We run distribution centres where cartons of mixed sizes are still stacked on pallets by hand, and that work is hard to staff. We want a palletizing cobot for these sites, which we will run and repair ourselves.

1. Volume: 200 machines a year, at a purchase price of about €60,000 each.
2. Payload: 20 kg at the tool flange, gripper included. Cartons weigh up to 12 kg, measure at least 250 × 200 mm on top and are up to 300 mm high.
3. Reach: 1.35 m from the arm's turning axis to the tool's axis, from a 100 mm carton on an empty 150 mm pallet to a stack of 1.8 m. It must lift a 300 mm carton over that stack.
4. Pallets and conveyor stand round the machine, over 250°.
5. Pace: five cartons a minute.
6. It finds cartons of unknown size and reads their labels. The operator's controls belong to the machine.
7. Floor space: 1.9 × 1.0 m, apart from the arm's sweep. Mass: 700 kg at most. The floor is concrete and may be drilled.
8. Supply: 230 V single phase, 16 A. The sites have no compressed air.
9. A stop or a broken wire to the gripper must not drop the carton. The machine connects to the cell's two-channel gate and stop circuits.
10. The tool flange follows ISO 9409-1-80-6-M8, so that we can fit other grippers.
11. Halls are at 5 to 35 °C, with cardboard dust.
12. Our technicians must be able to exchange any joint on site with hand tools.

The maker should have the usual machining, sheet-metal, welding, coating and assembly shops, with foundries, moulders, extruders, forges, electronics assemblers and drive suppliers within reach.

# The design

**What the pallets ask of the arm**

The gripper's pad lies 370 mm below the wrist axis. A 100 mm carton on an empty pallet puts the wrist at 620 mm. Lifting a 300 mm carton over a 1.8 m stack puts it at 2,470 mm.

With no compressed air on site, vacuum comes from a blower through a 44 mm hose. It runs outside the arm, where a technician can change it. That costs swing: the upper arm goes down to 6.5° below level and the forearm to 81°.

**A short arm on a lift**

With the shoulder fixed and the tool 1.35 m out, the wrist can rise 1,062 mm above the shoulder or drop 762 mm below it. That is 1,824 mm in all, and the layers ask for 1,850 mm. Longer links would close the gap but load the first three joints more. A gantry covering 1.35 m on both sides spans 2.7 m and breaks the floor limit. So the arm stands on a 500 mm lift, with its shoulder between 1,112 and 1,612 mm.

The links are 830 and 750 mm, and the wrist adds 147 mm. Stretched level, the tool is 1,727 mm ahead of the shoulder.

**Joint loads and three drive sizes**

| Axis | Static load | Gear, mean / peak | Brake at output |
|---|---|---|---|
| J2 | 680 N m | 790 / 1,140 | 6.5 × 160 = 1,040 |
| J3 | 280 N m | 281 / 450 | 3.5 × 120 = 420 |
| J4 | about 35 N m | 64 / 107 | 1 × 100 = 100 |

The payload makes 20 × 9.81 × 1.727 = 339 N m of J2's load and 176 N m of J3's. The arm's estimated weight makes the rest. J2's motor gives 6.6 N m continuously: 6.6 × 160 × 0.75 = 792 N m.

J1 carries no weight in torque, but it swings about 100 kg m². Its peak of 1,140 N m brings that to 125°/s in 0.2 s, so it shares J2's drive. J4 to J6 share the smallest. Three sizes serve six axes, which keeps the spares few.

Each drive is a hollow cartridge of strain wave reducer with its crossed roller bearing, frameless motor and brake. A dual encoder and the driver board sit behind it. Wires run through the middle.

**Shells and links at 200 a year**

There are four shell shapes, three at 200 a year and the wrist's at 600. Milling the base shell from a block would start with about 30 kg of aluminium. Die-casting tools for such numbers work against the price. The shells are therefore sand cast in A356 round one core, and only seats, ports and rims are milled.

The links are drawn 6061 tube, 140 × 4 and 104 × 4 mm, with turned or cast ends welded on. At 680 N m the larger tube sees 12 MPa, so stiffness and the joint diameters set its size. Fatigue of the welds must still be worked out. Spigots are finished after welding, true to the link's other end.

The black caps are moulded in PC-ABS with 1.1° of draft. Three screws release each one.

**The lift**

About 155 kg hangs on a 25 × 10 ball screw: 1.5 kN, against 3.4 kN rated from a 1 kW servo through a 2:1 belt. At 200 mm/s the full stroke takes 2.5 s plus the ramps.

A ball screw runs back under load. The weight turns it with 155 × 9.81 × 0.010 / 2π = 2.4 N m. A 6 N m brake sits on the screw itself, so a broken belt does not drop the arm.

The arm's tilting moment and the screw's offset add to 685 + 1,520 × 0.131 = 884 N m. Over blocks 176 mm apart this is 2.5 kN a block. The column is welded from 20 and 12 mm steel plate, and its rail face is ground after welding.

**Holding mixed cartons**

With bellows cups, twice the weight of 12 kg needs 13,000 mm² at 180 mbar, or four 65 mm cups all on the carton. Set close together they fit a 250 × 200 mm carton but hold a large one only at one spot; spread out, they miss the small one. A foam pad of 420 × 210 mm with 32 cells serves both. Each cell has a 2 mm throttle, so open cells leak little.

Fully covered, it holds 32 × 1,237 mm² × 0.018 N/mm² = 712 N. Half covered, about 280 N is estimated, against a weight of 118 N.

The release valve joins blower and gripper when it is unpowered, so a stop or a broken wire keeps the vacuum on.

**Seeing and reading**

A mast fixed to the deck would stand in the arm's sweep. It is bolted to the base joint's shell instead and turns with the arm. Its own drive points the stereo camera.

The barcode reader, tablet, mode switch, enabling switch and one stop button share a tower beside the cabinet, on an outrigger bolted to the base plate.

**Cabinet, cables and hose**

The 20 mm base plate weighs about 149 kg and serves as ballast. At rest the machine resists 550 × 9.81 × 0.315 = 1,700 N m over its front feet, against 685 N m from the arm. Floor anchors take the base joint's torque, so more ballast isn't needed.

Sheet-steel covers are laser-cut and bent. The fan blows inward through a filter, which keeps dust from entering by the slots. Foam gaskets, O-rings and lip seals close the joints.

Hose and arm cable rise through an energy chain and a duct on the ram. One smooth column then passes the felt wiper in the deck. A swivel elbow lets the hose lie round the foot as J1 turns.

Bought parts include reducers, motors, brakes, bearings, rails, screw, blower, valves, camera, reader, controllers and power supplies.

**Assembly and repair**

Cartridges are built on the bench and screwed into their shells. The column goes into the frame first, then electrics, tower, deck and foot. Joints and links follow from the base outward, then gripper and hose holders; the caps close after wiring, before the mast goes on. The arm's hose is laid after the mast, whose stand carries its first holder.

Most arm connections are spigots with radial screws under a rubber band; the upper arm has a bolted flange at the shoulder. To exchange a joint, the technician removes cap, plugs, band and screws. Everything beyond the joint has to come off first; for J1 that is the whole arm and the camera mast.

**Check against the brief**

- Price: not costed; parts and hours must be priced against €60,000 before release.
- Payload 20 kg: to be tested. With a 12 kg carton the gripper may weigh 8 kg; its mass must still be added up. At rest, with its centre on the tool axis, the estimated loads only just stay within the ratings. J3 uses 280 of 281 N m whenever the forearm is level. Fully stretched, J1's bearing carries an estimated 685 of the 686 N m allowed while turning, so that pose is taken slowly. One N m on estimated masses proves nothing: the moment must be worked out again from real masses, with acceleration. A full 20 kg centred under the pad, 80 mm further out, adds 20 × 9.81 × 0.08 = 16 N m. The controller must then let J1 turn only with the tool drawn in by at least 80 mm, which takes these 16 N m off its bearing again. J3 carries 280 + 16 = 296 N m, under its peak, and its mean rating counts the whole cycle. On the way back the 12 kg carton is gone, which takes off 12 × 9.81 × (0.75 + 0.147 + 0.08) = 115 N m. Even with the forearm always level, the cubic mean is then ∛((296³ + 181³) / 2) = 252 N m. Acceleration comes on top, so J3's mean load and motor heat must still be checked at five cartons a minute.
- Carton grip: to be tested on real cardboard. The pad overhangs the smallest carton by 420 − 250 = 170 mm, so the stacking plan must keep it off taller neighbours.
- Reach 1.35 m: met, with 1.50 m when lifting over the stack and 1.63 m at the bottom layer. A full bottom layer is missed, for the reason given below.
- Turn 250°: not shown. The hose allows 290°, of which an estimated 260° are clear of the tower; the sweep past it, with a carton, must be laid out.
- Five cartons a minute: to be tested.
- Finding cartons and reading labels: to be tested. Controls are included.
- Floor space: met, about 1.67 × 0.90 m of 1.9 × 1.0 m.
- Mass: 550 to 600 kg estimated; to be weighed.
- Supply: not shown. 2,800 W is 12.2 A at a power factor of 1, but over 16 A below 0.76, so the suppliers' figures are needed. With 60 A on the 48 V rail, peaks of a few seconds can draw 12.5 + 3.5 + 2.3 + 1.2 = 19.5 A. The controller must cap them, or the buyer's breaker must bear them; they are also to be tested. No compressed air is used.
- Carton kept in a stop or wire break: met by the valves' rest position. A mains failure or a broken wire to the blower stops it, and the carton will then fall. The cell's fence must stop a thrown carton, and its gate must stay locked against entry, but not from inside, also without mains, until the gripper is empty. So the lock must close by a spring, and two wires of the gate cable feed the coil that releases it, with 24 V and up to 0.4 A. When entry is asked for at the tablet, which the fence must leave within reach from outside, the arm puts its carton down and stops. Only then does its controller report an empty gripper, and the safety controller releases the lock. That report rests on a single vacuum switch, and whether this is safe enough is still open. A dead controller can't report, and the lock would then keep the technicians out. So it also needs a release by key, to be used only once the gripper is seen to be empty. Pallet changes may take longer.
- Gate and stop circuits: two channels provided; to be tested.
- Tool flange: met in threads, pilot, dowel hole and outside. At the wrist's 110 mm, a gripper that centres on the outside wouldn't fit, so the flange is turned down to the standard's 100 mm over the last 8 mm before its face.
- Temperature and dust: to be tested.
- Joint exchange: hand tools suffice by layout; to be tested. The largest drive's reducer, motor and brake alone weigh 10.3 kg, so a way to hoist the joints must be worked out.

The main weak spot is close in. At the bottom layer the forearm's 81° limit keeps the tool axis about 1.1 m or more from the turning axis. Near rows of a pallet beside the cabinet are out of reach there, so pallets must stand further out. Even then the tool axis covers a depth of only about 0.5 m at that layer. The hose must be rerouted so that the forearm can swing past 81°; how far has to be worked out for the buyer's pallets, and its loop may grow. The bent flanges of the large panels also need deburring by hand.

The model that follows doesn't have the hose's new route yet. To be done next:

1. Settle fence, gate lock and the proof of an empty gripper with the buyer: holds up release.
2. Work out J3's mean load and J1's bearing load with acceleration: holds up release.
3. Lay out the hose for a full bottom layer: holds up release.

design.py (build123d, millimetres) builds the pieces and their assembly, and ends with product, the parts list, where each made piece names the folder of its shop programs. Its other words: bodies: what moves as one, the first standing still; joins: how the copies of a body hold; joints: a tree, each at 0 in the pose drawn; stops: copies that meet at the end of a range; couples: gears, screws, belts and cables; cables: drawn only; order: each copy with the way it comes from, and how far; show: about six seconds of the product at work; slack: loose by nature, but captive; yearly: how many are made in a year; spec: the ratings, loads, sizes and flows of such a product; drives: what moves each axis; tools: tool points with their payload; unit: two parts of one bought reducer or screw; harnesses: wires and cables with their ends, holds and runs, cut to length. Part 1 of 6:

FILE: design.py
"""Mixed-case palletizing cobot: a six-axis arm with a vacuum gripper and a camera mast, on a lift in a cabinet."""

import math
from collections import defaultdict
from dataclasses import dataclass
from functools import cache

from build123d import *


# ---------------------------------------------------------------- axes and pose
HEADING, UPPER_RISE, FORE_RISE, CAMERA_HEADING = 235, 38.5, -21, 76
SEAM_Z = 1000  # where the base joint turns on the foot, lift down
UPPER_ARM, FOREARM = 830, 750
STROKE, LEAD = 500, 10  # lift and its ball screw
GAP = 1  # between two shells that turn on each other

# ---------------------------------------------------------------- fits and threads
SLIP, SPIGOT_PLAY, PRESS, SHRINK_FIT, BOND, WELD_PLAY, DOWEL_PLAY = 0.04, 0.1, 0.03, 0.08, 0.06, 0.3, 0.02  # on the diameter
PIN_PRESS = 0.003  # of a diamond pin's diameter
PITCH = {3: 0.5, 4: 0.7, 5: 0.8, 6: 1, 8: 1.25, 10: 1.5, 12: 1.75, 16: 2, 20: 2.5}
CLEAR = {3: 3.4, 4: 4.5, 5: 5.5, 6: 6.6, 8: 9, 10: 11, 12: 13.5}
CAP_HEAD = {3: (5.5, 2.5), 4: (7, 3), 5: (8.5, 4), 6: (10, 5), 8: (13, 6), 10: (16, 8), 12: (18, 10)}  # across, key
BUTTON_HEAD = {3: (5.7, 2), 4: (7.6, 2.5), 5: (9.5, 3), 6: (10.5, 4), 8: (14, 5)}
CLINCH = {4: (7.9, 5.4), 5: (8.7, 6.4)}  # self-clinching nuts: body, hole
SUNK_HEAD, SUNK_BELOW = 2.24, 0.4  # ISO 10642 head over the thread's size; its top under the surface
M8_SOCKET, M12_SOCKET, M17_SOCKET = (8, 7), (12, 9), (17, 9)  # round connectors: across, deep


# ---------------------------------------------------------------- joints
@dataclass(frozen=True)
class Stack:
    """Shaft end, brake, encoders and driver, which joints of like size share"""
    name: str
    journal: float
    collar: float
    hub: float  # seats of wave generator and brake disc
    hub_press: float  # in the wave generator's H7 bore
    flats: float
    ring_seat: float
    shaft_bore: float
    tube: float
    tube_bore: float
    tail_bearing: tuple  # on the tube's end: bore, outside
    bearing: float
    inner_ring: float
    brake: float
    brake_h: float
    brake_circle: float
    brake_screw: int
    encoder: float
    circle: float  # pillars
    screw: int
    hexagon: float
    spacer: float
    top_pillar: float
    bell: float  # inside the end bell
    boss: float  # of the bell, under the driver's transistors
    board: float
    cap_wall: float
    groove: float  # depth of the ring in the cap
    lead_slot: float

    low_pillar = property(lambda s: s.brake_h + 1 + RING_H + 1 + READER_H)


@dataclass(frozen=True)
class JointSize:
    """A joint stands on z = 0 with its output below, its cap above and its side port toward +x."""
    name: str
    stack: Stack
    d: float
    length: float
    port_z: float
    port: float  # from the axis to the port's face
    rim: float  # height of the slanted rim on the axis
    slant: float
    crown: float
    band: float
    wall: float
    socket: float
    depth: float
    radial: tuple  # screws in the socket: size, length, count
    disc: float
    gear: float  # the reducer's flange
    gear_nose: float
    gear_out: float
    gear_cup: float
    gear_h: float
    gear_flange: float
    gear_circle: float
    gear_screw: tuple  # size, length into the shell, length into the carrier
    out_circle: float
    out_screw: tuple
    dowel: tuple  # clocks the cartridge: size, length
    plate: float
    carrier_flange: float
    carrier: float
    ledge: float
    stator: float
    rotor: float
    stator_h: float
    ratio: int

    port_d = property(lambda j: j.d - 2 * BAND_T)
    stator_seat = property(lambda j: j.stator - SHRINK_FIT)
    screw_z = property(lambda j: j.band / 2 - 1)  # radial screws, from the socket's mouth
    seal_z = property(lambda j: j.depth - 4.5)
    seam_seat = property(lambda j: j.socket + 8)  # of the lip seal in the turning seam
    flange_z = property(lambda j: -GAP - j.depth)
    out_z = property(lambda j: j.flange_z + j.disc)
    gear_z = property(lambda j: j.out_z + j.gear_h)
    ledge_z = property(lambda j: j.gear_z + j.plate + j.carrier_flange)
    front_z = property(lambda j: j.gear_z + SEAL_W)  # front bearing
    stator_z = property(lambda j: j.front_z + BEARING_W + 2)
    rear_z = property(lambda j: j.stator_z + j.stator_h + 2)  # rear bearing
    lead_z = property(lambda j: j.rear_z + 3)  # where the leads leave the stator's outlet
    lead_r = property(lambda j: (j.stator - j.stack.lead_slot + 1) / 2)
    back_z = property(lambda j: j.rear_z + BACK_WALL)
    ring_z = property(lambda j: j.back_z + j.stack.brake_h + 1)
    plate_z = property(lambda j: j.back_z + j.stack.low_pillar)
    board_z = property(lambda j: j.plate_z + PLATE_T + j.stack.spacer)
    tube_z = property(lambda j: j.board_z - 3)
    rim_plane = property(lambda j: Plane(Pos(0, 0, j.rim) * Rot(0, -j.slant, 0)))


BAND_T, GASKET_T, CAP_GAP, BLEND, CAP_DRAFT = 2, 3, 2, 10, 1.1
BEARING_W, SEAL_W, PILOT, BACK_WALL, WAVE_T, CORD = 7, 5, 2, 10, 1.2, 2
STATOR_LOCK, STATOR_KEYWAY = (4, 6), 1.5  # set screw, and how deep it stands in the stator
RING_H, READER_H, PLATE_T, BOARD_T, GROMMET_T = 8, 3, 2, 1.6, 1.2
THIN_W, BELL_WALL, BELL_LAP, READER_PILOT = 4, 2.5, 6, 1  # thin seals and the tube's bearing; the end bell
GAP_PAD_T, GAP_PAD_ROOM = 1.5, 1.2
INDEX_PIN, INDEX_Z, INDEX_IN, NOTCH = (4, 10), 3, 6, (4.1, 5.5)  # a pin in each spigot, and the width and depth of its notch in the socket
GEAR_DOWEL_AT = 198
TIP_RELIEF = 0.4  # a link seats by its shoulder, and its spigot stops this short of the socket's floor
GEAR_HOLES, OUT_HOLES, CARTRIDGE_HOLES = 10, 8, (2, 7)  # two of the ten only keep the cartridge together
SOCKET_AT = {"port": 36, "motor": 84, "brake": 148, "tube": 180, "encoder": 212, "wrist": 274, "aux": 322}  # degrees round a driver
SOCKET_REF = {"tube": "J1", "port": "J2", "aux": "J3", "motor": "J4", "brake": "J5", "encoder": "J6", "wrist": "J7"}
SOCKET_RADIUS = {"Large": {"tube": 44, "port": 49, "aux": 51, "motor": 49, "brake": 54, "encoder": 54, "wrist": 52},
                 "Small": {"tube": 30, "port": 35, "aux": 35, "motor": 36, "brake": 38, "encoder": 38}}
SIGNAL_PINS = {"brake": ["+48V", "BRAKE"], "encoder": ["+5V", "GND", "SCK", "MISO", "CS_MOTOR", "CS_OUTPUT"]}


def bus(pairs, ethernet=False, rail="+48V"):
    """Nets by pin of a two-row socket: this many pairs for the 48 V, then CAN and perhaps single-pair Ethernet."""
    return [rail] * pairs + ["CANH"] + ["ETH_P"] * ethernet + ["GND"] * pairs + ["CANL"] + ["ETH_N"] * ethernet


PINS = {"Large": {"tube": bus(3, True), "port": bus(3), "aux": bus(1, True, "+48V_AUX"), "wrist": bus(2, rail="+48V_WRIST"), "motor": ["U", "V", "W"] * 2, **SIGNAL_PINS},
        "Small": {"tube": bus(2), "port": bus(2), "aux": bus(1, rail="+48V_AUX"), "motor": ["U", "V", "W"], **SIGNAL_PINS}}

LARGE = Stack("Large", journal=40, collar=44, hub=38, hub_press=0.04, flats=35, ring_seat=34, shaft_bore=30, tube=28, tube_bore=22, tail_bearing=(25, 32), bearing=52, inner_ring=44.4,
              brake=86, brake_h=22, brake_circle=74, brake_screw=25, encoder=66, circle=96, screw=4, hexagon=7, spacer=10, top_pillar=51,
              bell=106, boss=74, board=124, cap_wall=3, groove=2.4, lead_slot=14)
SMALL = Stack("Small", journal=25, collar=28.5, hub=24, hub_press=PRESS, flats=22, ring_seat=21, shaft_bore=18, tube=17, tube_bore=13, tail_bearing=(15, 21), bearing=37, inner_ring=28.8,
              brake=54, brake_h=14, brake_circle=46, brake_screw=16, encoder=44, circle=62, screw=3, hexagon=5.5, spacer=8, top_pillar=37,
              bell=69, boss=52, board=88, cap_wall=2.5, groove=1.9, lead_slot=10)
# Stretched level, 20 kg and the arm put 680 N m on J2's gear, which may carry 790 on average, and 685 across J1's crossed roller race, which may turn under 686
# and bears 3000 at rest. The motor gives 6.6 N m without end: 790 N m after 160:1 at 75 %.
SHOULDER = JointSize("Shoulder", LARGE, d=198, length=232, port_z=112, port=140, rim=168, slant=27, crown=22, band=22, wall=6, socket=180, depth=30,
                     radial=(6, 16, 12), disc=14, gear=180, gear_nose=148, gear_out=124, gear_cup=114, gear_h=68, gear_flange=10, gear_circle=164,
                     gear_screw=(8, 40, 25), out_circle=82, out_screw=(12, 30), dowel=(6, 40), plate=7, carrier_flange=11, carrier=142, ledge=14,
                     stator=120, rotor=76, stator_h=50, ratio=160)
ELBOW = JointSize("Elbow", LARGE, d=166, length=215, port_z=100, port=112, rim=148, slant=27, crown=18, band=20, wall=5, socket=150, depth=24,
                  radial=(5, 16, 10), disc=11, gear=138, gear_nose=112, gear_out=84, gear_cup=82, gear_h=54, gear_flange=8, gear_circle=125,
                  gear_screw=(6, 35, 20), out_circle=60, out_screw=(8, 25), dowel=(5, 32), plate=6, carrier_flange=9, carrier=110, ledge=13,
                  stator=85, rotor=56, stator_h=44, ratio=120)
WRIST = JointSize("Wrist", SMALL, d=114, length=150, port_z=62, port=84, rim=108, slant=17, crown=13, band=15, wall=4, socket=100, depth=21,
                  radial=(4, 12, 8), disc=8, gear=93, gear_nose=72, gear_out=54, gear_cup=52, gear_h=36, gear_flange=7, gear_circle=82,
                  gear_screw=(4, 25, 16), out_circle=38, out_screw=(5, 16), dowel=(3, 24), plate=5, carrier_flange=6, carrier=72, ledge=8,
                  stator=60, rotor=37, stator_h=22, ratio=100)

# ---------------------------------------------------------------- foot, links, tool flange
FOOT_D, FOOT_H, FOOT_FLANGE, FOOT_CIRCLE, FOOT_BORE = 240, 66, 16, 216, 160
FOOT_POCKETS = [(30 + 60 * k, 50) for k in range(6)] + [(60 * k, 36) for k in range(1, 6)]  # degrees, across
FOOT_DOWELS, FOOT_SOCKET_Z, FOOT_SOCKET_X, FOOT_SPOT_FACE, FOOT_BAND = (120, 300), 20, 104, 35, 3
FLANGE_PORT, FLANGE_T, FLANGE_CIRCLE, FLANGE_SCREWS = 116, 14, 178, 16  # the upper arm on the shoulder
ROOT_DOWEL, ROOT_DOWEL_IN = (6, 16), 9
FOOT_PIN = (8, 20)  # a round dowel places the foot and a diamond pin clocks it
UPPER_D, FORE_D, TUBE_WALL, TUBE_SPIGOT = 140, 104, 4, 12
ROOT_H, NECK_H, CUFF_H = 50, 42, 30  # end fittings of the links
UPPER_TUBE = UPPER_ARM - FLANGE_PORT - ELBOW.port - ROOT_H - NECK_H
BEND_DROP, BEND_REACH, BEND_COLLAR = 107, 110, 32  # the forearm's cast elbow
FORE_TUBE, FORE_GLAND_AT, FORE_GLAND_TURN, GROMMET_HOLE = FOREARM - BEND_REACH - WRIST.port - CUFF_H, 300, -90, 11
TOOL_H, TOOL_CIRCLE, TOOL_PILOT, TOOL_PILOT_DEPTH, TOOL_D, TOOL_STEP = 50, 80, 50, 6, 100, 8  # ISO 9409-1-80-6-M8
TOOL_SOCKET_Z, TOOL_SOCKET_AT, TOOL_SPOT_FACE, TOOL_SOCKET_PITCH = -32, 300, (14, 1), 0.5  # M8 x 0.5 for a socket to IEC 61076-2-104
PAD_Y, PAD_W, PAD_H, PAD_Z, PAD_GLAND_Z = 112, 84, 106, 61, 98  # seat of the mast's stand on the base shell
PAD_SCREWS = [(x, z) for x in (-28, 28) for z in (24, 70)]

# ---------------------------------------------------------------- hose and its holders
HOSE_D, HOSE_OFF, LINER_W, STRAP_W, STRAP_T = 44, 121, 22, 12, 0.8
UPPER_STRAPS, UPPER_HOSE_TURN, FORE_STRAPS = (584, 662), 24, (126, 362, 548)  # from the link's first axis
VALVE_PLATE_OFF, VALVE_PLATE_T = 66, 5
VALVE_AT, PILOT_AT, VALVE_PITCH, VALVE_EAR = (510, 100), (500, 40), 60, 32  # along and above the forearm's axis
VALVE_NECK, VALVE_NECK_D, VALVE_RUN, NODE_H, CUFF_GRIP = -60, 30, 55, 20, 25  # the valve's neck into the hose line, half its length there
CROWN_Z, CROWN_HOSE, CROWN_TURN = 250, 62, -38  # the holder over the base cap
SWIVEL_HEADING, SWIVEL_COLLAR, SWIVEL_BEND, SWIVEL_REACH = -65, 16, 24, 55  # the elbow beside the foot
SWIVEL_THREAD, SWIVEL_NECK, SWIVEL_DROP, SWIVEL_BORE = 40, 20, 47, 33
WORM_AT = {"Upper arm": 70, "Forearm": 110}  # degrees round the link

# ---------------------------------------------------------------- gripper, from the tool flange's face
COLUMN_D, COLUMN_WALL, COLUMN_H, COLUMN_FLANGE_D, COLUMN_FLANGE_T = 60, 5, 208, 100, 12
TAIL_D, TAIL_WALL, TAIL_Z, TAIL_AT, TAIL_FROM, TAIL_TO = 38, 3, -52, 90, 15, 75
GRIP_L, GRIP_W, GRIP_R, GRIP_Y = 420, 210, 14, 80
LID_T, PLENUM_H, PLENUM_FLOOR, PLENUM_RIM, FOAM_T = 8, 22, 4, 18, 20
LID_EDGE, SEAL_IN, SEAL_CORD, SEAL_GROOVE = 6, 13.5, 2.5, (3, 2)  # screws and seal, from the edge; the cord is squeezed by a fifth
LID_SCREWS = [(s * (GRIP_W / 2 - LID_EDGE), GRIP_Y + y) for s in (-1, 1) for y in (-190, -65, 65, 190)] + [(0, GRIP_Y + s * (GRIP_L / 2 - LID_EDGE)) for s in (-1, 1)]
DOME_D, DOMES = 18, [(0, GRIP_Y), (0, GRIP_Y + 96)]
CELL_PITCH, CELLS, CELL, THROTTLE = (44, 48), (4, 8), (34, 38, 8), 2  # 700 N on a carton that covers all cells, 280 N on one that covers half
VENT_AT, HIGH_VENT_AT, SWITCH_AT = (24, -104), (-16, -70), (-68, -86)
GUARD_X, GUARD_Y, GUARD_L, GUARD_H, GUARD_TOP, BRACKET_T = 86, 60, 170, 114, 72, 3
GUARD_SCREWS = [(GUARD_X - 21, GUARD_Y + y) for y in (30, GUARD_L - 30)]
MODULE_X, MODULE_Y, MODULE_Z, MODULE = -30, -COLUMN_FLANGE_D / 2 - BRACKET_T, -58, (60, 80, 28)
MODULE_FOOT_SCREWS = [(-77, -33), (-59, -33)]

# ---------------------------------------------------------------- camera mast, in the base joint's frame
MAST_Y, STAND_W, STAND_T, STAND_Z0, STAND_ARM, STAND_TOP, STAND_LID = -260, 100, 5, 4, 116, 185, 6
TONGUE_W, TONGUE_Z, TONGUE_SCREWS = 44, (118, 160), [(x, z) for x in (-11, 11) for z in (128, 150)]  # the crown bracket on the stand
DRIVE_D, DRIVE_H, DRIVE_FLANGE, DRIVE_OUT, DRIVE_PITCH = 80, 90, 8, 25, 80
MAST_D, MAST_WALL, MAST_FOOT_D, MAST_FOOT_H, MAST_FLANGE, MAST_CIRCLE = 50, 3, 94, 54, 8, 78
MAST_H, HEAD_D, HEAD_H, HEAD_SOCKET, HEAD_PITCH, HEAD_CABLE = 852, 64, 84, 44, 36, 28
MAST_TUBE = MAST_H - MAST_FLANGE - HEAD_H + HEAD_SOCKET
CAMERA, CAMERA_Z, CAMERA_TILT, EAR_D, EAR_CIRCLE, CRADLE_T = (270, 64, 82), 58, 40, 94, 48, 5
CONVERTER, CONVERTER_X = (70, 32, 20), 75  # under the cradle's far side

# ---------------------------------------------------------------- cabinet
BASE_L, BASE_W, CORNER, DECK_Z, SLOPE, SKIRT = 1180, 860, 160, 888, 75, 40
DECK_T, PANEL_T, PANEL_HOLE = 2.5, 1.5, 7  # the wide holes take up the welded frame's tolerance
FLOOR_Z, FLOOR_T, POST, POST_WALL, RING_Z, RING_T = 65, 20, 40, 5, 803, 6  # frame
FRAME_X, FRAME_Y = BASE_L / 2 - DECK_T, BASE_W / 2 - DECK_T
POST_X, POST_Y = 400, 240
PANEL_Z0, PANEL_Z1, PANEL_SCREWS, DECK_SCREW_Z = 47, DECK_Z - SLOPE - SKIRT - 2, (110, 420, 730), 790
FEET = [(x, y) for x in (-470, 470) for y in (-315, 315)]
ANCHORS = [(x, y) for x in (-330, 330) for y in (-385, 385)]  # for M16 floor anchors, which take the base joint's torque
SLOPE_SCREW_X, DECK_LUG = 385, (30, 20)
DECK_PLAY, WIPER_T, WIPER_W, WIPER_LIP = 4, 3, 22, 0.2  # round the ram and its duct
FAN_AT, STOP_AT, MAINS_AT, GATE_AT, FRAME_EARTH_AT = (-250, 620), (260, 690), (-330, -330), (-35, -370), (-170, -340)
FAN, FAN_T, FAN_PITCH, FILTER_T = 200, 70, 170, 10  # carries off 1 kW at 10 K

# ---------------------------------------------------------------- lift
RAM, RAM_WALL, RAM_R, RAM_Z0 = 160, 6, 12, 125
ARM_PLATE_D, ARM_PLATE_T, ARM_PLATE_CIRCLE = 250, 20, 110
ARM_PLATE_Z = SEAM_Z - FOOT_H - ARM_PLATE_T
GROUND = 0.4  # taken off the seats of rails, blocks and arm after welding
HEAD_PLATE_T, RAM_LID_T, HEAD_DOWEL = 12, 20 - GROUND, (10, 50)
RAM_Z1 = ARM_PLATE_Z - HEAD_PLATE_T - RAM_LID_T
DUCT_X, DUCT_Y, DUCT_Z, DUCT_T = (64, 222), 122, (370, ARM_PLATE_Z - HEAD_PLATE_T - 1), 2
HOSE_PORT, CABLE_PORT = (192, -50), (160, 107)
CARRIAGE_W, CARRIAGE_T, CARRIAGE_Z0, CARRIAGE_Z1 = 330, 20 - GROUND, 105, 365
SPACER_T, BLOCK_W, BLOCK_L, BLOCK_H, BLOCK_PITCH, BLOCKS_Z = 25, 48, 84, 40, 35, (147, 323)
RAIL_X, RAIL_W, RAIL_H, RAIL_Z0, RAIL_L, RAIL_PITCH = 135, 23, 22, 100, 780, 60
RAIL_HOLES = [RAIL_PITCH * (k + 0.5) for k in range(RAIL_L // RAIL_PITCH)]
UPRIGHT_Y = RAM / 2 + CARRIAGE_T + SPACER_T + BLOCK_H
UPRIGHT_W, UPRIGHT_T, SOLE_T, SOLE_Y = 360, 20 - GROUND, 20, (10, 400)
SOLE_Z = FLOOR_Z + SOLE_T
SOLE_SCREWS = [(x, y) for x in (-155, 155) for y in (35, 230, 350)]
SOLE_DOWELS, SOLE_DOWEL_IN = [(-110, 35), (155, 290)], 12
GUSSET_X, GUSSET_T, GUSSET_L, GUSSET_H = 105, 12, 200, 700
SCREW_Y, SUPPORT_W, SUPPORT_H, SUPPORT_PITCH = UPRIGHT_Y - 34, 88, 60, 70
FIXED_Z, FIXED_L, FLOATING_L, BUFFER_H = 128, 35, 26, 12
FIXED_HOLES, FLOATING_HOLES = (8, 27), (13,)
NUT_D, NUT_L, NUT_FLANGE, NUT_CIRCLE, NUT_HOLES = 40, 85, 12, 51, (-45, 0, 45, 135, 180, 225)  # DIN 69051
NUT_Z = FIXED_Z + FIXED_L + BUFFER_H
FLOATING_Z = NUT_Z + NUT_L + STROKE + BUFFER_H
SHELF_Z, SHELF_D, SHELF_T = FLOATING_Z + FLOATING_L + 2, 80, 20  # carries the screw's own brake
SHELF_SCREWS = [(x, SHELF_Z + SHELF_T / 2) for x in (-16, 16)]
BRAKE_Z, BRAKE_D, BRAKE_H, BRAKE_CIRCLE = SHELF_Z + SHELF_T, 87, 38, 72  # 6 N m; 155 kg on the nut turn the screw with 2.4
BRAKE_SHAFT, BRAKE_HUB, SCREW_SHAFT, MOTOR_SHAFT = 15, 22, 17, 19
KEYS, KEY_L = {BRAKE_SHAFT: (5, 3), SCREW_SHAFT: (5, 3), MOTOR_SHAFT: (6, 3.5)}, 14  # DIN 6885 A: width, depth in the shaft
END_WASHER, END_RECESS, END_THREAD = (25, 4), 5, 14  # under each pulley
YOKE_W, YOKE_D, YOKE_H, YOKE_Z = 216, 60, 40, NUT_Z + NUT_FLANGE
YOKE_SCREWS = [(x, YOKE_Z + z) for x in (-97, 97) for z in (10, 30)]
PULLEY_Z, PULLEY_W, BELT_W, BELT_PITCH, PULLEY_TEETH, BELT_CENTRES = 92, 21, 15, 5, (24, 48), 159
SHAFT_END_Z, PULLEY_KEY_Z, BRAKE_KEY_Z = PULLEY_Z + END_RECESS, PULLEY_Z + (END_RECESS + PULLEY_W) / 2, BRAKE_Z + BRAKE_HUB / 2 + 1
MOTOR_Y, MOTOR_Z, MOTOR_L, MOTOR_PLATE_T, MOTOR_CIRCLE = SCREW_Y + BELT_CENTRES, 132, 180, 10, 90
MOTOR_POST_D, MOTOR_POSTS = 17, [(x, MOTOR_Y + y) for x in (-68, 68) for y in (-40, 40)]
SENSOR_X, SENSOR_OUT, SENSORS_Z = -70, 3.5, (YOKE_Z + 5, YOKE_Z + STROKE + YOKE_H - 5)  # set 1.5 from the yoke
SENSOR_L = SENSOR_OUT + UPRIGHT_T
CHAIN_X, CHAIN_R, CHAIN_Y, CHAIN_W, CHAIN_H, CHAIN_BEND_Z = 195, 125, 8, 106, 60, 240
CHAIN_ENDS, CHAIN_LINK, CHAIN_TONGUE, LUG_T, CHAIN_FOOT = ((CHAIN_X, 290), (CHAIN_X + 2 * CHAIN_R, 540)), 50, 48, 4, 50  # moving, fixed

# ---------------------------------------------------------------- cabinet electrics
BACKPLATE_Y, BACKPLATE_X, BACKPLATE_H, BACKPLATE_T = -230, (-250, 330), 640, 3
BACKPLATE_SCREWS = [(x, BACKPLATE_Y - 24) for x in (-200, 40, 280)]
UNITS = {  # x, z of the middle; wide, high, deep
    "Breaker unit": (-150, 190, 140, 90, 70), "Power supply": (20, 190, 60, 125, 115), "Lift drive": (-190, 580, 60, 170, 150),
    "Safety controller": (-50, 580, 110, 100, 115), "Vision computer": (170, 580, 240, 180, 85), "Braking resistor": (210, 205, 60, 215, 30)}
POWER, LOW_VOLTS, TWO_CHANNELS, EIGHT_WAYS = "pluggable 5.08 3", "pluggable 5.08 2", "pluggable 3.81 4", "pluggable 3.81 8"
PORTS = {  # sockets of the units: plug, face, place on that face
    "Breaker unit": {"mains": (POWER, "-x", 0, 45), "earth": ("ferrule", "-y", 20, 25), "frame": ("ferrule", "-y", -20, 25), "blower": (POWER, "-y", 50, 50), "controller": (POWER, "+y", -50, 50),
                     "drive": (POWER, "+y", -25, 30), "supply": (POWER, "+y", 40, 45), "contactor": (TWO_CHANNELS, "-x", 30, 45)},
    "Power supply": {"mains": (POWER, "+y", -14, 45), "computer": (LOW_VOLTS, "+y", 14, 45), "safety": (LOW_VOLTS, "+y", 0, 18), "fan": ("pluggable 3.81 2", "+y", -14, 90),
                     "drive": ("pluggable 3.81 2", "+y", 14, 90)},
    "Lift drive": {"mains": (POWER, "-y", -10, 30), "motor": ("pluggable 5.08 6", "-y", 0, 130), "encoder": ("RJ45", "-y", 0, 100), "low": ("pluggable 3.81 3", "-y", -10, 70),
                   "high": ("pluggable 3.81 3", "-y", 14, 70), "network": ("RJ45", "+y", 0, 50), "stop": (TWO_CHANNELS, "+y", 10, 100), "screw": (EIGHT_WAYS, "-y", 10, 50),
                   "power": ("pluggable 3.81 2", "-y", 18, 30), "resistor": ("pluggable 5.08 2", "-y", 18, 14)},
    "Safety controller": {"power": (LOW_VOLTS, "-y", 15, 18), "stop": (TWO_CHANNELS, "-y", -15, 85), "mode": (TWO_CHANNELS, "-y", 15, 95), "gate": ("pluggable 3.81 12", "-y", -15, 45),
                          "operator": (TWO_CHANNELS, "-y", 40, 80), "enable": (TWO_CHANNELS, "-y", 40, 104), "drive": (TWO_CHANNELS, "+y", -15, 100), "controller": ("pluggable 3.81 10", "+y", 15, 70)},
    "Vision computer": {"power": (LOW_VOLTS, "-y", -95, 45), "scanner": ("RJ45", "-y", 20, 35), "tablet": ("RJ45", "-y", 50, 35), "controller": ("RJ45", "+y", -30, 35)},
    "Arm controller": {"mains": (POWER, "-y", 50, 265), "stop": ("pluggable 3.81 10", "+z", 0, -220), "computer": ("RJ45", "+z", 60, -220), "drive": ("RJ45", "+z", 45, -170),
                       "arm": ("M23 10", "+z", 0, -100), "blower": (TWO_CHANNELS, "-y", 0, 190)},
    "Braking resistor": {"drive": ("lead", "-x", 95, 15)}}
EARTH_AT, LOOM_AT, MOUNT_H = (-50, 110), (-110, 370), 6
CLIP_EAR, CLIP_RISE, FOOT_CLIP = 14, 14, (34, 0)
FOOT_CLIP_SCREW = (FOOT_CLIP[0], FOOT_CLIP[1] - CLIP_EAR)
CONTROLLER_AT, CONTROLLER = (-385, 0), (257, 505, 462)
BLOWER_AT, BLOWER_PITCH, BLOWER_INLET = (350, 210), (200, 160), (65, 0, 330)
RELIEF_Z, RELIEF_OUT, RELIEF_THREAD = 268, 48, (33.25, 12)  # a G1 port in the blower's inlet filter

# ---------------------------------------------------------------- scanner tower
TOWER_Y0, TOWER_D, CHEEK_T, TOWER_T = -50, 470, 6, 2
SPINE_X, SPINE_W, KNEE_Z, LEAN, LEAN_L = 940, 72, 866, 16, 458
CASE_X, CASE_Z, LOCK_AT, LOCK_D = 797, 862, (858, 790), 48
CASE_TAB = (SPINE_X - 14, 835)  # the case's sides lap a tab of each cheek
OUTRIGGER_X, OUTRIGGER_T = (490, 1030), 12
TOWER_Z, TOWER_MID = FLOOR_Z + OUTRIGGER_T, TOWER_Y0 + TOWER_D / 2
TONGUE_Y, TOWER_CABLE_Y = (-60, 200), -20
OUTRIGGER_SCREWS = [(x, y) for x in (512, 562) for y in (30, 170)]
TOWER_FEET = [(900, TOWER_MID + s * 140) for s in (-1, 1)]
CASE_SCREWS = [(CASE_X - 12, TOWER_MID + y) for y in (-130, 35, 200)]
BEAM_X, BEAMS_Z, BEAM_W, BEAM_H, BEAM_GRID = 982, (417, 797), 45, 100, (26, 28)
BEAM_SMALL_PITCH, CHEEK_SLOT = 82, (6, 475, 740)  # two small screws above and below the six; the slot between the beams
FACE_SCREWS, WINDOWS, WINDOW, HOOD = (200, 420), (268, 344), (130, 46), (14, 170, 30)  # up the leaning face; the hood's start, end and depth
TABLET, TABLET_AT, TABLET_OFF, TABLET_TURN = (190, 260, 12), (190, -95), 46, 15
TABLET_CABLE_Z, TABLET_TIES = 130, (330, 590, 850)  # its cable runs down the tower's back
OPERATOR_Y, OPERATOR_STOP_UP, ENABLE_UP = 140, 240, 140  # beside the tablet


# ================================================================ features that many pieces share
BASE = (Align.CENTER, Align.CENTER, Align.MIN)
TOP = (Align.CENTER, Align.CENTER, Align.MAX)


def polar(r, degrees, z=0):
    return Vector(r * math.cos(math.radians(degrees)), r * math.sin(math.radians(degrees)), z)


def outline(points, plane=Plane.XY):
    """A closed sketch through points (u, v); a third number is a chamfer there or, if negative, a radius."""
    with BuildSketch(plane) as sketch:
        with BuildLine():
            Polyline([p[:2] for p in points], close=True)
        make_face()
        for u, v, size in (p for p in points if len(p) == 3):
            corner = sketch.vertices().sort_by_distance((u, v, 0))[0]
            chamfer(corner, size) if size > 0 else fillet(corner, -size)
    return sketch.sketch


def turned(points, mode=Mode.ADD, at=Plane.XY):
    """Revolves a half section of (diameter, z) points about the z axis of at."""
    half = outline([(p[0] / 2, *p[1:]) for p in points], Plane(at.origin, at.x_dir, -at.y_dir))
    revolve(half, Axis(at.origin, at.z_dir), mode=mode)


def plate(points, thickness, plane=Plane.XY, mode=Mode.ADD):
    extrude(outline(points, plane), thickness, dir=plane.z_dir, mode=mode)


def oblong(u0, u1, v0, v1, radius=0):
    return [(u, v, -radius) if radius else (u, v) for u, v in ((u0, v0), (u1, v0), (u1, v1), (u0, v1))]


def octagon(x, y, corner):
    return [(x - corner, -y), (x, corner - y), (x, y - corner), (x - corner, y), (corner - x, y), (-x, y - corner), (-x, corner - y), (corner - x, -y)]


def circle_of(d, count, z=0, start=0, down=False):
    """Places on a bolt circle, looking up or down."""
    return [Pos(polar(d / 2, start + 360 * k / count, z)) * Rot(180 * down, 0, 0) for k in range(count)]


def round_about(d, count, z, start=0):
    """Places round a barrel, looking outward."""
    return [Rot(0, 0, start + 360 * k / count) * Pos(d / 2, 0, z) * Rot(0, 90, 0) for k in range(count)]


def on_level(points, z, down=False):
    return [Pos(x, y, z) * Rot(180 * down, 0, 0) for x, y in points]


def toward(point, direction):
    return Plane(point, z_dir=direction).location


def grid(centre, du, dv, nu=2, nv=2):
    return [(centre[0] + du * (a - (nu - 1) / 2), centre[1] + dv * (b - (nv - 1) / 2)) for a in range(nu) for b in range(nv)]


def sink(places, section):
    """Cuts a hole of this half section (radius, depth) at each place."""
    tool = Solid.revolve(Face(Wire.make_polygon([(r, 0, -depth) for r, depth in section])), 360, Axis.Z)
    with Locations(*places):
        add(tool, mode=Mode.SUBTRACT)


def drilled(places, d, depth):
    sink(places, [(0, 0), (d / 2, 0), (d / 2, depth), (0, depth)])


def round_socket(places, d, depth):
    """The gap round the contact insert of a round connector."""
    sink(places, [(d / 2 - 1.5, 0), (d / 2, 0), (d / 2, depth), (d / 2 - 1.5, depth)])


def tapped_blind(places, size, depth):
    """A thread of this depth, with its core hole two pitches deeper and the drill's point."""
    core, end = (size - PITCH[size]) / 2, depth + 2 * PITCH[size]
    sink(places, [(0, 0), (size / 2, 0), (size / 2, depth), (core, depth), (core, end), (0, end + 0.6 * core)])


def reamed_blind(places, d, depth):
    """A dowel's hole of this depth, with the drill's run-out and point under it."""
    core = d / 2 - 0.1
    sink(places, [(0, 0), (d / 2, 0), (d / 2, depth), (core, depth), (core, depth + 1), (0, depth + 1 + 0.6 * core)])


def countersunk(places, size, depth):
    mouth, r = SUNK_HEAD * size / 2 + SUNK_BELOW, CLEAR[size] / 2
    sink(places, [(0, -0.5), (mouth + 0.5, -0.5), (r, mouth - r), (r, depth), (0, depth)])


def fold(plane, a, b, angle, t, radius=None):
    """Bends a sheet that lies on plane along its edge a to b (metal on the left), upward if the angle is positive.
    Gives the plane of the flange: origin at the middle of its root, x along the edge toward a, y outward."""
    radius = radius or t
    a, b = plane.from_local_coords(a), plane.from_local_coords(b)
    along, up = (a - b).normalized(), plane.z_dir
    axis = Axis(a + up * (t + radius if angle > 0 else -radius), along if angle > 0 else -along)
    revolve(Face(Wire.make_polygon([a, b, b + up * t, a + up * t])), axis, abs(angle))
    spin = Axis((0, 0, 0), axis.direction)
    return Plane(axis.position + ((a + b) / 2 - axis.position).rotate(spin, abs(angle)), along, up.rotate(spin, abs(angle)))


def flange(plane, a, b, angle, t, length, radius=None):
    """A bend with a plain flange of this length behind it."""
    leg, half = fold(plane, a, b, angle, t, radius), math.dist(a, b) / 2
    plate(oblong(-half, half, 0, length), t, leg)
    return leg


def setback(angle, radius):
    return radius * math.tan(math.radians(angle / 2))


def make_ring(d, bore, height):
    """A plain ring or a length of tube, standing on z = 0."""
    with BuildPart() as ring:
        with BuildSketch():
            Circle(d / 2)
            Circle(bore / 2, mode=Mode.SUBTRACT)
        extrude(amount=height)
    return ring.part


def make_box_tube(side, wall, radius, length):
    with BuildPart() as tube:
        with BuildSketch():
            RectangleRounded(side, side, radius)
            RectangleRounded(side - 2 * wall, side - 2 * wall, radius - wall, mode=Mode.SUBTRACT)
        extrude(amount=length)
    return tube.part


# ================================================================ joints: made pieces
def port_plane(j, reach=0):
    """On the axis of the side port, looking out of it."""
    return Plane((reach, 0, j.port_z), (0, 0, 1), (1, 0, 0))


def socket_screws(j, d):
    """Places of the radial screws on diameter d, for a socket whose mouth is z = 0 and looks up."""
    return round_about(d, j.radial[2], -j.screw_z, 180 / j.radial[2])


def index_place(j, d, z=-INDEX_Z):
    """Likewise the place of the one pin that clocks spigot and socket, between two screws"""
    return round_about(d, 1, z, 720 / j.radial[2])[0]


def gear_dowel(j, z, down=False):
    return circle_of(j.gear_circle, 1, z, GEAR_DOWEL_AT, down)


def out_dowel(j, z):
    """The diamond pin that clocks the output flange on its pilot; its x is radial."""
    return [Rot(0, 0, 180 / OUT_HOLES) * place for place in circle_of(j.out_circle, 1, z, down=True)]


def root_dowel(z, down=False):
    return circle_of(FLANGE_CIRCLE, 1, z, 180 / FLANGE_SCREWS, down)


def socket(j, mouth):
    """The bore that takes a joint's spigot, with its lead-in, its ring of countersunk holes and the notch for the index pin."""
    turned([(0, 0), (j.socket + 2, 0), (j.socket, -1), (j.socket, -j.depth), (0, -j.depth)], Mode.SUBTRACT, mouth)
    countersunk([mouth.location * p for p in socket_screws(j, j.port_d)], j.radial[0], (j.port_d - j.socket) / 2 + 1)
    with Locations(mouth.location * index_place(j, j.socket - 2, 0)):
        Box(2 * NOTCH[1], NOTCH[0], (j.port_d - j.socket) / 2 + 2, align=BASE, mode=Mode.SUBTRACT)


def spigot_holes(j, mouth, bore):
    """Through a spigot's wall: the threads of the radial screws and the seat of the index pin."""
    drilled([mouth * p for p in socket_screws(j, j.socket)], j.radial[0], (j.socket - bore) / 2 + 1)
    drilled([mouth * index_place(j, j.socket)], INDEX_PIN[0], (j.socket - bore) / 2 + 1)


def spigot(j, mouth, way, short=0):
    """Outside of a spigot with its O-ring groove, from behind the groove to the tip; way is the sign of z toward the tip."""
    d, root = j.socket - SPIGOT_PLAY, j.socket - 1.6 * CORD
    near, far = mouth + way * (j.seal_z - 1.4), mouth + way * (j.seal_z + 1.4)
    return [(d, near), (root, near), (root, far), (d, far), (d, mouth + way * (j.depth - short), 0.8)]


def shell_outside(j, reach, stock=0):
    """The T of barrel and port, blended, with this much stock on its ends; the barrel runs on above the rim."""
    with BuildPart() as body:
        with Locations(Pos(0, 0, -stock) * Rot(0, 0, 180)):
            Cylinder(j.d / 2, j.length + 2 * stock, align=BASE)
        with BuildSketch(port_plane(j)):
            Circle(j.port_d / 2)
        extrude(amount=reach + stock)
        fillet([e for e in body.edges() if e.geom_type not in (GeomType.LINE, GeomType.CIRCLE)], BLEND)
    return body.part


def shell_room(j, flanged=False, stock=0, past=1):
    """The cored room: barrel and port, less the ledge that carries the cartridge"""
    bore, wide = j.d - 2 * j.wall, j.port_d - 2 * j.wall - 2
    with BuildPart() as room:
        inner, low, high, seam = j.carrier - 2 * stock, j.ledge_z - PILOT, j.ledge_z + j.ledge, Plane(Rot(0, 0, 180))
        turned([(0, -past), (bore - 2, -past), (bore - 2, THIN_W + 1), (bore, THIN_W + 4), (bore, low, -3), (inner, low), (inner, high), (bore, high, -3),
                (bore, j.length + past), (0, j.length + past)], at=seam)
        if flanged:
            throat = FLANGE_CIRCLE - 18
            mouth = [(wide, FLANGE_PORT - 30), (throat, FLANGE_PORT - 18), (throat, FLANGE_PORT + past), (0, FLANGE_PORT + past)]
        else:
            floor, throat, cored = j.port - j.depth, j.socket - 8, j.socket - 4
            mouth = [(wide, floor - 10), (throat, floor - 4), (throat, floor + 2), (cored, floor + 4), (cored, j.port + past), (0, j.port + past)]
        turned([(0, 0), (wide, 0), *mouth], at=port_plane(j))
        turned(oblong(inner, j.d - j.wall, low, high), Mode.SUBTRACT, seam)
    return room.part


def with_stand_pad(body, stock=0):
    """The base shell's barrel with the drafted and blended pad that the mast's stand is bolted to"""
    with BuildPart() as padded:
        add(body)
        with BuildSketch(Plane((0, -PAD_Y - stock, PAD_Z), (1, 0, 0), (0, 1, 0))):
            RectangleRounded(PAD_W, PAD_H, 10)
        extrude(amount=28 + stock, taper=-3)
        fillet(padded.edges(Select.NEW), 3)
    return padded.part


def make_shell(j, flanged=False, padded=False):
    """A joint's load-bearing shell. The shoulder's port is a flange; the base's barrel has the pad for the mast."""
    reach = FLANGE_PORT if flanged else j.port
    body = shell_outside(j, reach)
    with BuildPart() as shell:
        add(with_stand_pad(body) if padded else body)
        split(bisect_by=j.rim_plane, keep=Keep.BOTTOM)
        add(shell_room(j, flanged), mode=Mode.SUBTRACT)
        drilled([Pos(0, 0, j.ledge_z)], j.gear + 2, PILOT + 1)  # seat of the cartridge
        turned([(0, 0), (j.seam_seat + 1, 0), (j.seam_seat, 0.5), (j.seam_seat, THIN_W), (0, THIN_W)], Mode.SUBTRACT)
        drilled(gear_dowel(j, j.ledge_z, True), j.dowel[0], j.ledge)
        holes = circle_of(j.gear_circle, GEAR_HOLES, j.ledge_z, down=True)
        drilled([p for k, p in enumerate(holes) if k not in CARTRIDGE_HOLES], j.gear_screw[0], j.ledge)
        mouth = port_plane(j, reach)
        if flanged:
            turned([(0, 0), (FLANGE_CIRCLE - 12, 0), (FLANGE_CIRCLE - 14, -1), (FLANGE_CIRCLE - 14, -5), (0, -5)], Mode.SUBTRACT, mouth)
            tapped_blind([mouth.location * p for p in circle_of(FLANGE_CIRCLE, FLANGE_SCREWS)], 6, 13)
            reamed_blind([mouth.location * p for p in root_dowel(0)], ROOT_DOWEL[0], ROOT_DOWEL_IN)
        else:
            socket(j, mouth)
        if padded:
            seat = Plane.XZ.offset(PAD_Y).location
            tapped_blind([seat * Pos(x, z) for x, z in PAD_SCREWS], 8, 14)
            drilled([seat * Pos(0, PAD_GLAND_Z)], 12, 24)
    return shell.part


def cap_body(j, inset=0):
    """The cap's outside as a solid of revolution, or its inside; it runs on below the slanted rim."""
    s, lean = j.stack, math.tan(math.radians(CAP_DRAFT))
    low, top = j.rim - j.d * 0.6 * math.tan(math.radians(j.slant)) - 10, j.length - inset
    across = lambda z: j.d - 2 * inset - 2 * lean * (z - j.rim)
    floor = BUTTON_HEAD[s.screw][0] + 1 + inset
    mouth = floor + 2 * s.groove
    with BuildPart() as body:
        turned([(0, low), (across(low), low), (across(top), top, inset - j.crown), (s.circle + mouth, top, -1), (s.circle + floor, top - s.groove, -1),
                (s.circle - floor, top - s.groove, -1), (s.circle - mouth, top, -1), (0, top)])
    return body.part


def make_cap(j):
    s = j.stack
    with BuildPart() as cap:
        add(cap_body(j))
        add(cap_body(j, s.cap_wall), mode=Mode.SUBTRACT)
        split(bisect_by=j.rim_plane.offset(CAP_GAP), keep=Keep.TOP)
        drilled(circle_of(s.circle, 3, j.length), CLEAR[s.screw], 10)
    return cap.part


def make_cap_gasket(j):
    """Closed-cell foam on the slanted rim, squeezed by a third"""
    stretch, outer, inner = 1 / math.cos(math.radians(j.slant)), j.d / 2 - 0.3, j.d / 2 - j.wall
    with BuildPart() as gasket:
        with BuildSketch():
            Ellipse(outer * stretch, outer)
            Ellipse(inner * stretch, inner, mode=Mode.SUBTRACT)
        extrude(amount=GASKET_T)
    return gasket.part


BAND_WRAP = 359


def make_band(d, width):
    """A rubber strip wrapped round a barrel of diameter d, its ends butted."""
    with BuildPart() as band:
        revolve(outline(oblong(d / 2, d / 2 + BAND_T, 0, width), Plane.XZ), Axis.Z, BAND_WRAP)
    return band.part


def make_output_flange(j):
    """A cup over the reducer's nose; its rim is the spigot for the next link, and runs on into the seal of the seam"""
    inside, tube, rim = j.port_d - 2 * j.radial[1] - 4, j.stack.tube, THIN_W + 1
    with BuildPart() as cup:
        turned([(tube, j.flange_z, 0.5), (tube, j.out_z), (j.gear_out, j.out_z), (j.gear_out, j.out_z + PILOT, 0.5), (inside, j.out_z + PILOT),
                (inside, rim, 0.5), (j.socket - SPIGOT_PLAY, rim, 1), *spigot(j, -GAP, -1)])
        drilled(circle_of(j.out_circle, OUT_HOLES, j.flange_z, down=True), CLEAR[j.out_screw[0]], j.disc)
        drilled(out_dowel(j, j.flange_z), j.dowel[0] + DOWEL_PLAY, j.disc)
        spigot_holes(j, Pos(0, 0, -GAP), inside)
    return cup.part


def make_bearing_plate(j):
    """Closes the motor toward the reducer and centres both; holds the lip seal and the front bearing"""
    s, front, rear, end = j.stack, j.gear_cup + 4 - SLIP, j.stator_seat - SPIGOT_PLAY, SEAL_W + BEARING_W
    with BuildPart() as disc:
        turned([(s.bearing, -PILOT, 0.5), (front, -PILOT, 0.5), (front, 0), (j.gear, 0, 0.5), (j.gear, j.plate, 0.5), (rear, j.plate), (rear, end, 0.5),
                (s.bearing + 0.03, end, 0.5), (s.bearing + 0.03, SEAL_W), (s.bearing - 4, SEAL_W), (s.bearing - 4, SEAL_W - PILOT), (s.bearing, SEAL_W - PILOT)])
        drilled(circle_of(j.gear_circle, GEAR_HOLES, j.plate), CLEAR[j.gear_screw[0]], j.plate)
        drilled(gear_dowel(j, j.plate), j.dowel[0] + DOWEL_PLAY, j.plate)
    return disc.part


def lead_outlet(j, z):
    """Over the place where the leads leave the stator's end winding, with x outward."""
    return Plane(polar(j.lead_r, SOCKET_AT["motor"], z), polar(1, SOCKET_AT["motor"]), (0, 0, 1))


def stator_lock(j, d):
    """On diameter d, the set screw that keys the stator once a hot carrier has let go of it."""
    return round_about(d, 1, j.stator_z + j.stator_h - 8, 180)[0]


def make_motor_carrier(j):
    """The cup that the stator is shrunk into; its back carries the rear bearing, the brake, the pillars and the end bell.
    The stator's leads go ahead of it through the slot in the back"""
    s, size = j.stack, j.gear_screw[0]
    front, land, stop, seat = j.gear_z + j.plate, j.ledge_z + j.ledge, j.stator_z + j.stator_h, j.rear_z + BEARING_W + WAVE_T
    with BuildPart() as carrier:
        turned([(j.stator_seat, front, 0.8), (j.gear, front, 0.5), (j.gear, j.ledge_z, 0.5), (j.carrier - SPIGOT_PLAY, j.ledge_z), (j.carrier - SPIGOT_PLAY, land - 2),
                (j.carrier - 2, land), (j.carrier - 2, j.back_z - BELL_LAP), (s.bell - BOND, j.back_z - BELL_LAP), (s.bell - BOND, j.back_z, 0.5), (s.bearing - 4, j.back_z),
                (s.bearing - 4, seat), (s.bearing, seat), (s.bearing, j.rear_z, 0.5), (s.brake_circle + 7, j.rear_z), (s.brake_circle + 7, stop), (j.stator_seat, stop)])
        for k, place in enumerate(circle_of(j.gear_circle, GEAR_HOLES, j.ledge_z)):
            drilled([place], size if k in CARTRIDGE_HOLES else CLEAR[size], j.carrier_flange)
        drilled(circle_of(s.brake_circle, 3, j.back_z, 60), s.screw, BACK_WALL)
        tapped_blind(circle_of(s.circle, 3, j.back_z), s.screw, s.screw + 3.5)
        drilled(gear_dowel(j, j.ledge_z), j.dowel[0] + DOWEL_PLAY, j.carrier_flange)
        with BuildSketch(lead_outlet(j, stop - 1)):
            SlotCenterPoint((j.carrier / 4, 0), (0, 0), s.lead_slot)
        extrude(amount=j.back_z - stop + 1, mode=Mode.SUBTRACT)
        drilled([stator_lock(j, j.carrier)], STATOR_LOCK[0], (j.carrier - j.stator) / 2 + 1)
    return carrier.part


def wave_width(j):
    return round(j.gear_h / 3)


def shaft_seats(j):
    """Diameter, from and to of the four ground seats: wave generator; lip seal and front bearing; rotor and rear bearing; encoder ring."""
    s, shoulder = j.stack, j.gear_z - PILOT - 1
    return [(s.hub + s.hub_press, shoulder - wave_width(j), shoulder), (s.journal + 0.01, shoulder, j.front_z + BEARING_W), (s.journal + 0.01, j.stator_z + 3, j.back_z - 1),
            (s.ring_seat + PRESS, j.ring_z, j.ring_z + RING_H / 2)]


def make_rotor_shaft(j, stock=0):
    """Hollow; pressed into the wave generator, with two flats for the brake disc"""
    s = j.stack
    (hub, start, shoulder), (journal, _, collar), (_, rotor, tail), (ring, _, end) = ((d + stock, *span) for d, *span in shaft_seats(j))
    with BuildPart() as shaft:
        turned([(s.shaft_bore, start), (hub, start, 0.5 + stock / 2), (hub, shoulder), (journal, shoulder), (journal, collar), (s.collar, collar), (s.collar, rotor), (journal, rotor),
                (journal, tail), (s.hub, j.back_z), (s.hub, j.ring_z), (ring, j.ring_z), (ring, end, 0.3 + stock / 2), (s.shaft_bore, end)])
        with Locations((0, s.flats / 2 + 5, j.back_z + s.brake_h / 2), (0, -s.flats / 2 - 5, j.back_z + s.brake_h / 2)):
            Box(s.hub, 10, s.brake_h, align=BASE, mode=Mode.SUBTRACT)
    return shaft.part


def make_rotor_sleeve(s):
    """Between rotor and rear bearing: it holds the rotor against the shaft's collar"""
    with BuildPart() as sleeve:
        turned([(s.journal + 0.1, 0), (s.collar, 0, 0.3), (s.collar, 5, 0.3), (s.journal + 0.1, 5, 0.3)])
    return sleeve.part


def make_cable_tube(j):
    """Turns with the output and keeps the wires off the rotor. The grease seal runs on its front; its end carries the output's encoder ring,
    bonded against a shoulder, and floats in the bearing of the end bell"""
    s, z, land, shoulder, tail = j.stack, j.flange_z, shaft_seats(j)[0][1], j.ring_z + RING_H - 3, j.stack.tail_bearing[0]
    with BuildPart() as tube:
        turned([(s.tube_bore, z - 2), (s.tube + 3, z - 2, 0.3), (s.tube + 3, z), (s.tube - BOND, z), (s.tube - BOND, land), (s.tube - 0.4, land + 1), (s.tube - 0.4, shoulder),
                (tail - 0.02, shoulder), (tail - 0.02, j.tube_z, 0.3), (s.tube_bore, j.tube_z)])
    return tube.part


def reader_screws(s, z):
    return circle_of(s.encoder - 8, 2, z, 90, True)


def bell_slots(s):
    return [Pos(polar((s.bell + BELL_WALL) / 2, SOCKET_AT[role], PLATE_T)) for role in ("motor", "brake", "encoder")]

def make_end_bell(s):
    """Its floor (z = 0) lies on the pillars, and its skirt is centred on the motor carrier, with heat paste. It centres the tube's bearing and the
    read head, and leads the driver's heat to the shell: 0.6 K a watt in the large one. Three slots pass the leads"""
    skirt, top, outer = 0.5 - s.low_pillar - BELL_LAP, PLATE_T + s.spacer - GAP_PAD_ROOM, s.bell + 2 * BELL_WALL
    seat, pilot = s.tail_bearing[1] + 0.03, s.encoder + 2 + SLIP
    with BuildPart() as bell:
        turned([(s.bell, skirt, 0.5), (outer, skirt), (outer, PLATE_T, 0.5), (s.boss, PLATE_T), (s.boss, top, 0.5), (seat - 2, top, 0.3), (seat - 2, READER_PILOT + THIN_W),
                (seat, READER_PILOT + THIN_W), (seat, READER_PILOT, 0.3), (pilot, READER_PILOT), (pilot, 0, 0.3), (s.bell, 0)])
        drilled(bell_slots(s), s.lead_slot, PLATE_T - skirt)
        drilled(circle_of(s.circle, 3, PLATE_T), CLEAR[s.screw], PLATE_T)
        drilled(reader_screws(s, READER_PILOT), 3, top)
    return bell.part


def make_thermal_pad(s):
    """Ceramic-filled silicone, 3 W/mK, squeezed by a fifth between the driver and the end bell"""
    return make_ring(s.boss - 1, s.tail_bearing[1], GAP_PAD_T)


def make_driver_board(s):
    """The joint's round servo driver, bare"""
    with BuildPart() as board:
        Cylinder(s.board / 2, BOARD_T, align=BASE)
        Hole(s.tube / 2)
        with PolarLocations(s.circle / 2, 3):
            Hole((s.screw + 0.3) / 2)
        if s is LARGE:  # pegs of the Mega-Fit motor socket
            drilled([Rot(0, 0, SOCKET_AT["motor"]) * Pos(SOCKET_RADIUS[s.name]["motor"] - 2.3, side * 10.87, BOARD_T) for side in (-1, 1)], 3, BOARD_T)
    return board.part


# ================================================================ joints: bought parts
def race(j, play):
    """The crossed roller race between the reducer's ring and its output, from the output's face."""
    d, z = j.gear_out - SLIP + play, j.gear_h / 4
    return [(d, z - 3), (d + 6, z), (d, z + 3)]


def make_reducer_ring(j):
    nose, bore, step = PILOT + 1, j.gear_out - SLIP + 0.1, j.gear_h - PILOT
    with BuildPart() as ring:
        turned([(bore, nose), *race(j, 0.1), (bore, j.gear_h / 2), (j.gear_cup + 0.1, j.gear_h / 2), (j.gear_cup + 0.1, step - 0.5), (j.gear_cup + 4, step - 0.5),
                (j.gear_cup + 4, j.gear_h, 0.5), (j.gear, j.gear_h), (j.gear, j.gear_h - j.gear_flange), (j.gear_nose, j.gear_h - j.gear_flange), (j.gear_nose, nose, 1)])
        drilled(circle_of(j.gear_circle, GEAR_HOLES, j.gear_h), CLEAR[j.gear_screw[0]], j.gear_flange)
        drilled(gear_dowel(j, j.gear_h), j.dowel[0] + DOWEL_PLAY, j.gear_flange)
    return ring.part


def out_thread(j):
    return j.out_screw[1] - j.disc + 3


def make_flexspline(j):
    floor, end, bore = j.gear_h / 2 - 2, j.gear_h - PILOT - 1, j.stack.tube + 1
    with BuildPart() as cup:
        turned([(bore, 0), (j.gear_out - SLIP, 0, 0.5), *race(j, 0), (j.gear_out - SLIP, floor), (j.gear_cup, floor), (j.gear_cup, end), (j.gear_cup - 2, end),
                (j.gear_cup - 2, floor), (bore, floor)])
        drilled(circle_of(j.out_circle, OUT_HOLES, down=True), j.out_screw[0], out_thread(j))
        drilled(out_dowel(j, 0), j.dowel[0], j.disc + 1)
    return cup.part


def make_seated_ring(d, bore, height, edge=0.5):
    """A ring with broken edges: rotor, encoder ring."""
    with BuildPart() as ring:
        turned([(bore, 0, edge), (d, 0, edge), (d, height, edge), (bore, height, edge)])
    return ring.part


def make_wave_generator(j):
    """Its hub runs on in front of the shaft and holds the seal on the cable tube."""
    hub, d, width = j.stack.hub, j.gear_cup - 2.1, wave_width(j)
    with BuildPart() as wave:
        turned([(hub, -THIN_W, 0.5), (hub + 8, -THIN_W, 0.5), (hub + 8, 0), (d, 0, 0.5), (d, width, 0.5), (hub, width, 0.5)])
    return wave.part


def make_stator(j):
    """Laminations with a keyway, between two potted end windings; the rear one has the outlet of the leads."""
    bore, outlet = j.rotor + 1.2, j.stack.lead_slot - 3
    with BuildPart() as stator:
        turned([(bore + 3, 0, 1), (j.stator, 0, 1), (j.stator, j.stator_h, 0.6), (bore + 3, j.stator_h, 1), (bore + 3, j.stator_h - 3), (bore, j.stator_h - 3), (bore, 3), (bore + 3, 3)])
        plate(oblong(-j.stator, STATOR_KEYWAY - j.stator / 2, -2.1, 2.1), j.stator_h, mode=Mode.SUBTRACT)
        with BuildSketch(lead_outlet(j, j.stator_h - 1.5)):
            Circle(outlet / 2)
            Rectangle(outlet, outlet, align=(Align.MIN, Align.CENTER), mode=Mode.SUBTRACT)
        extrude(amount=BACK_WALL + 1.5)
    return stator.part


def make_bearing_ring(seat, parting, width, ridge, inner):
    d, middle = parting + (0 if inner else 0.1), width / 2
    with BuildPart() as ring:
        turned([(seat, 0, ridge / 5), (d, 0), (d, middle - ridge), (d + 2 * ridge, middle), (d, middle + ridge), (d, width), (seat, width, ridge / 5)])
    return ring.part


def make_rotor_bearing(s, inner):
    return make_bearing_ring(s.journal if inner else s.bearing, s.inner_ring, BEARING_W, 1.5, inner)


def make_tube_bearing(s, inner):
    return make_bearing_ring(s.tail_bearing[not inner], s.tail_bearing[0] + 2.2, THIN_W, 0.8, inner)


def make_lip_seal(shaft, seat, width):
    """Its lip and its open side look toward z = 0."""
    with BuildPart() as seal:
        turned([(seat - 2, 0), (seat, 0), (seat, width, 0.5), (shaft + 1.5, width), (shaft - 0.3, 1.5), (shaft + 1, 0.5),
                (shaft + 3, 0.5), (shaft + 4, width - 1.5), (seat - 2, width - 1.5)])
    return seal.part


def brake_seat(s):
    """Height in the brake on which its screws bear."""
    return s.brake_h - s.screw - 0.5
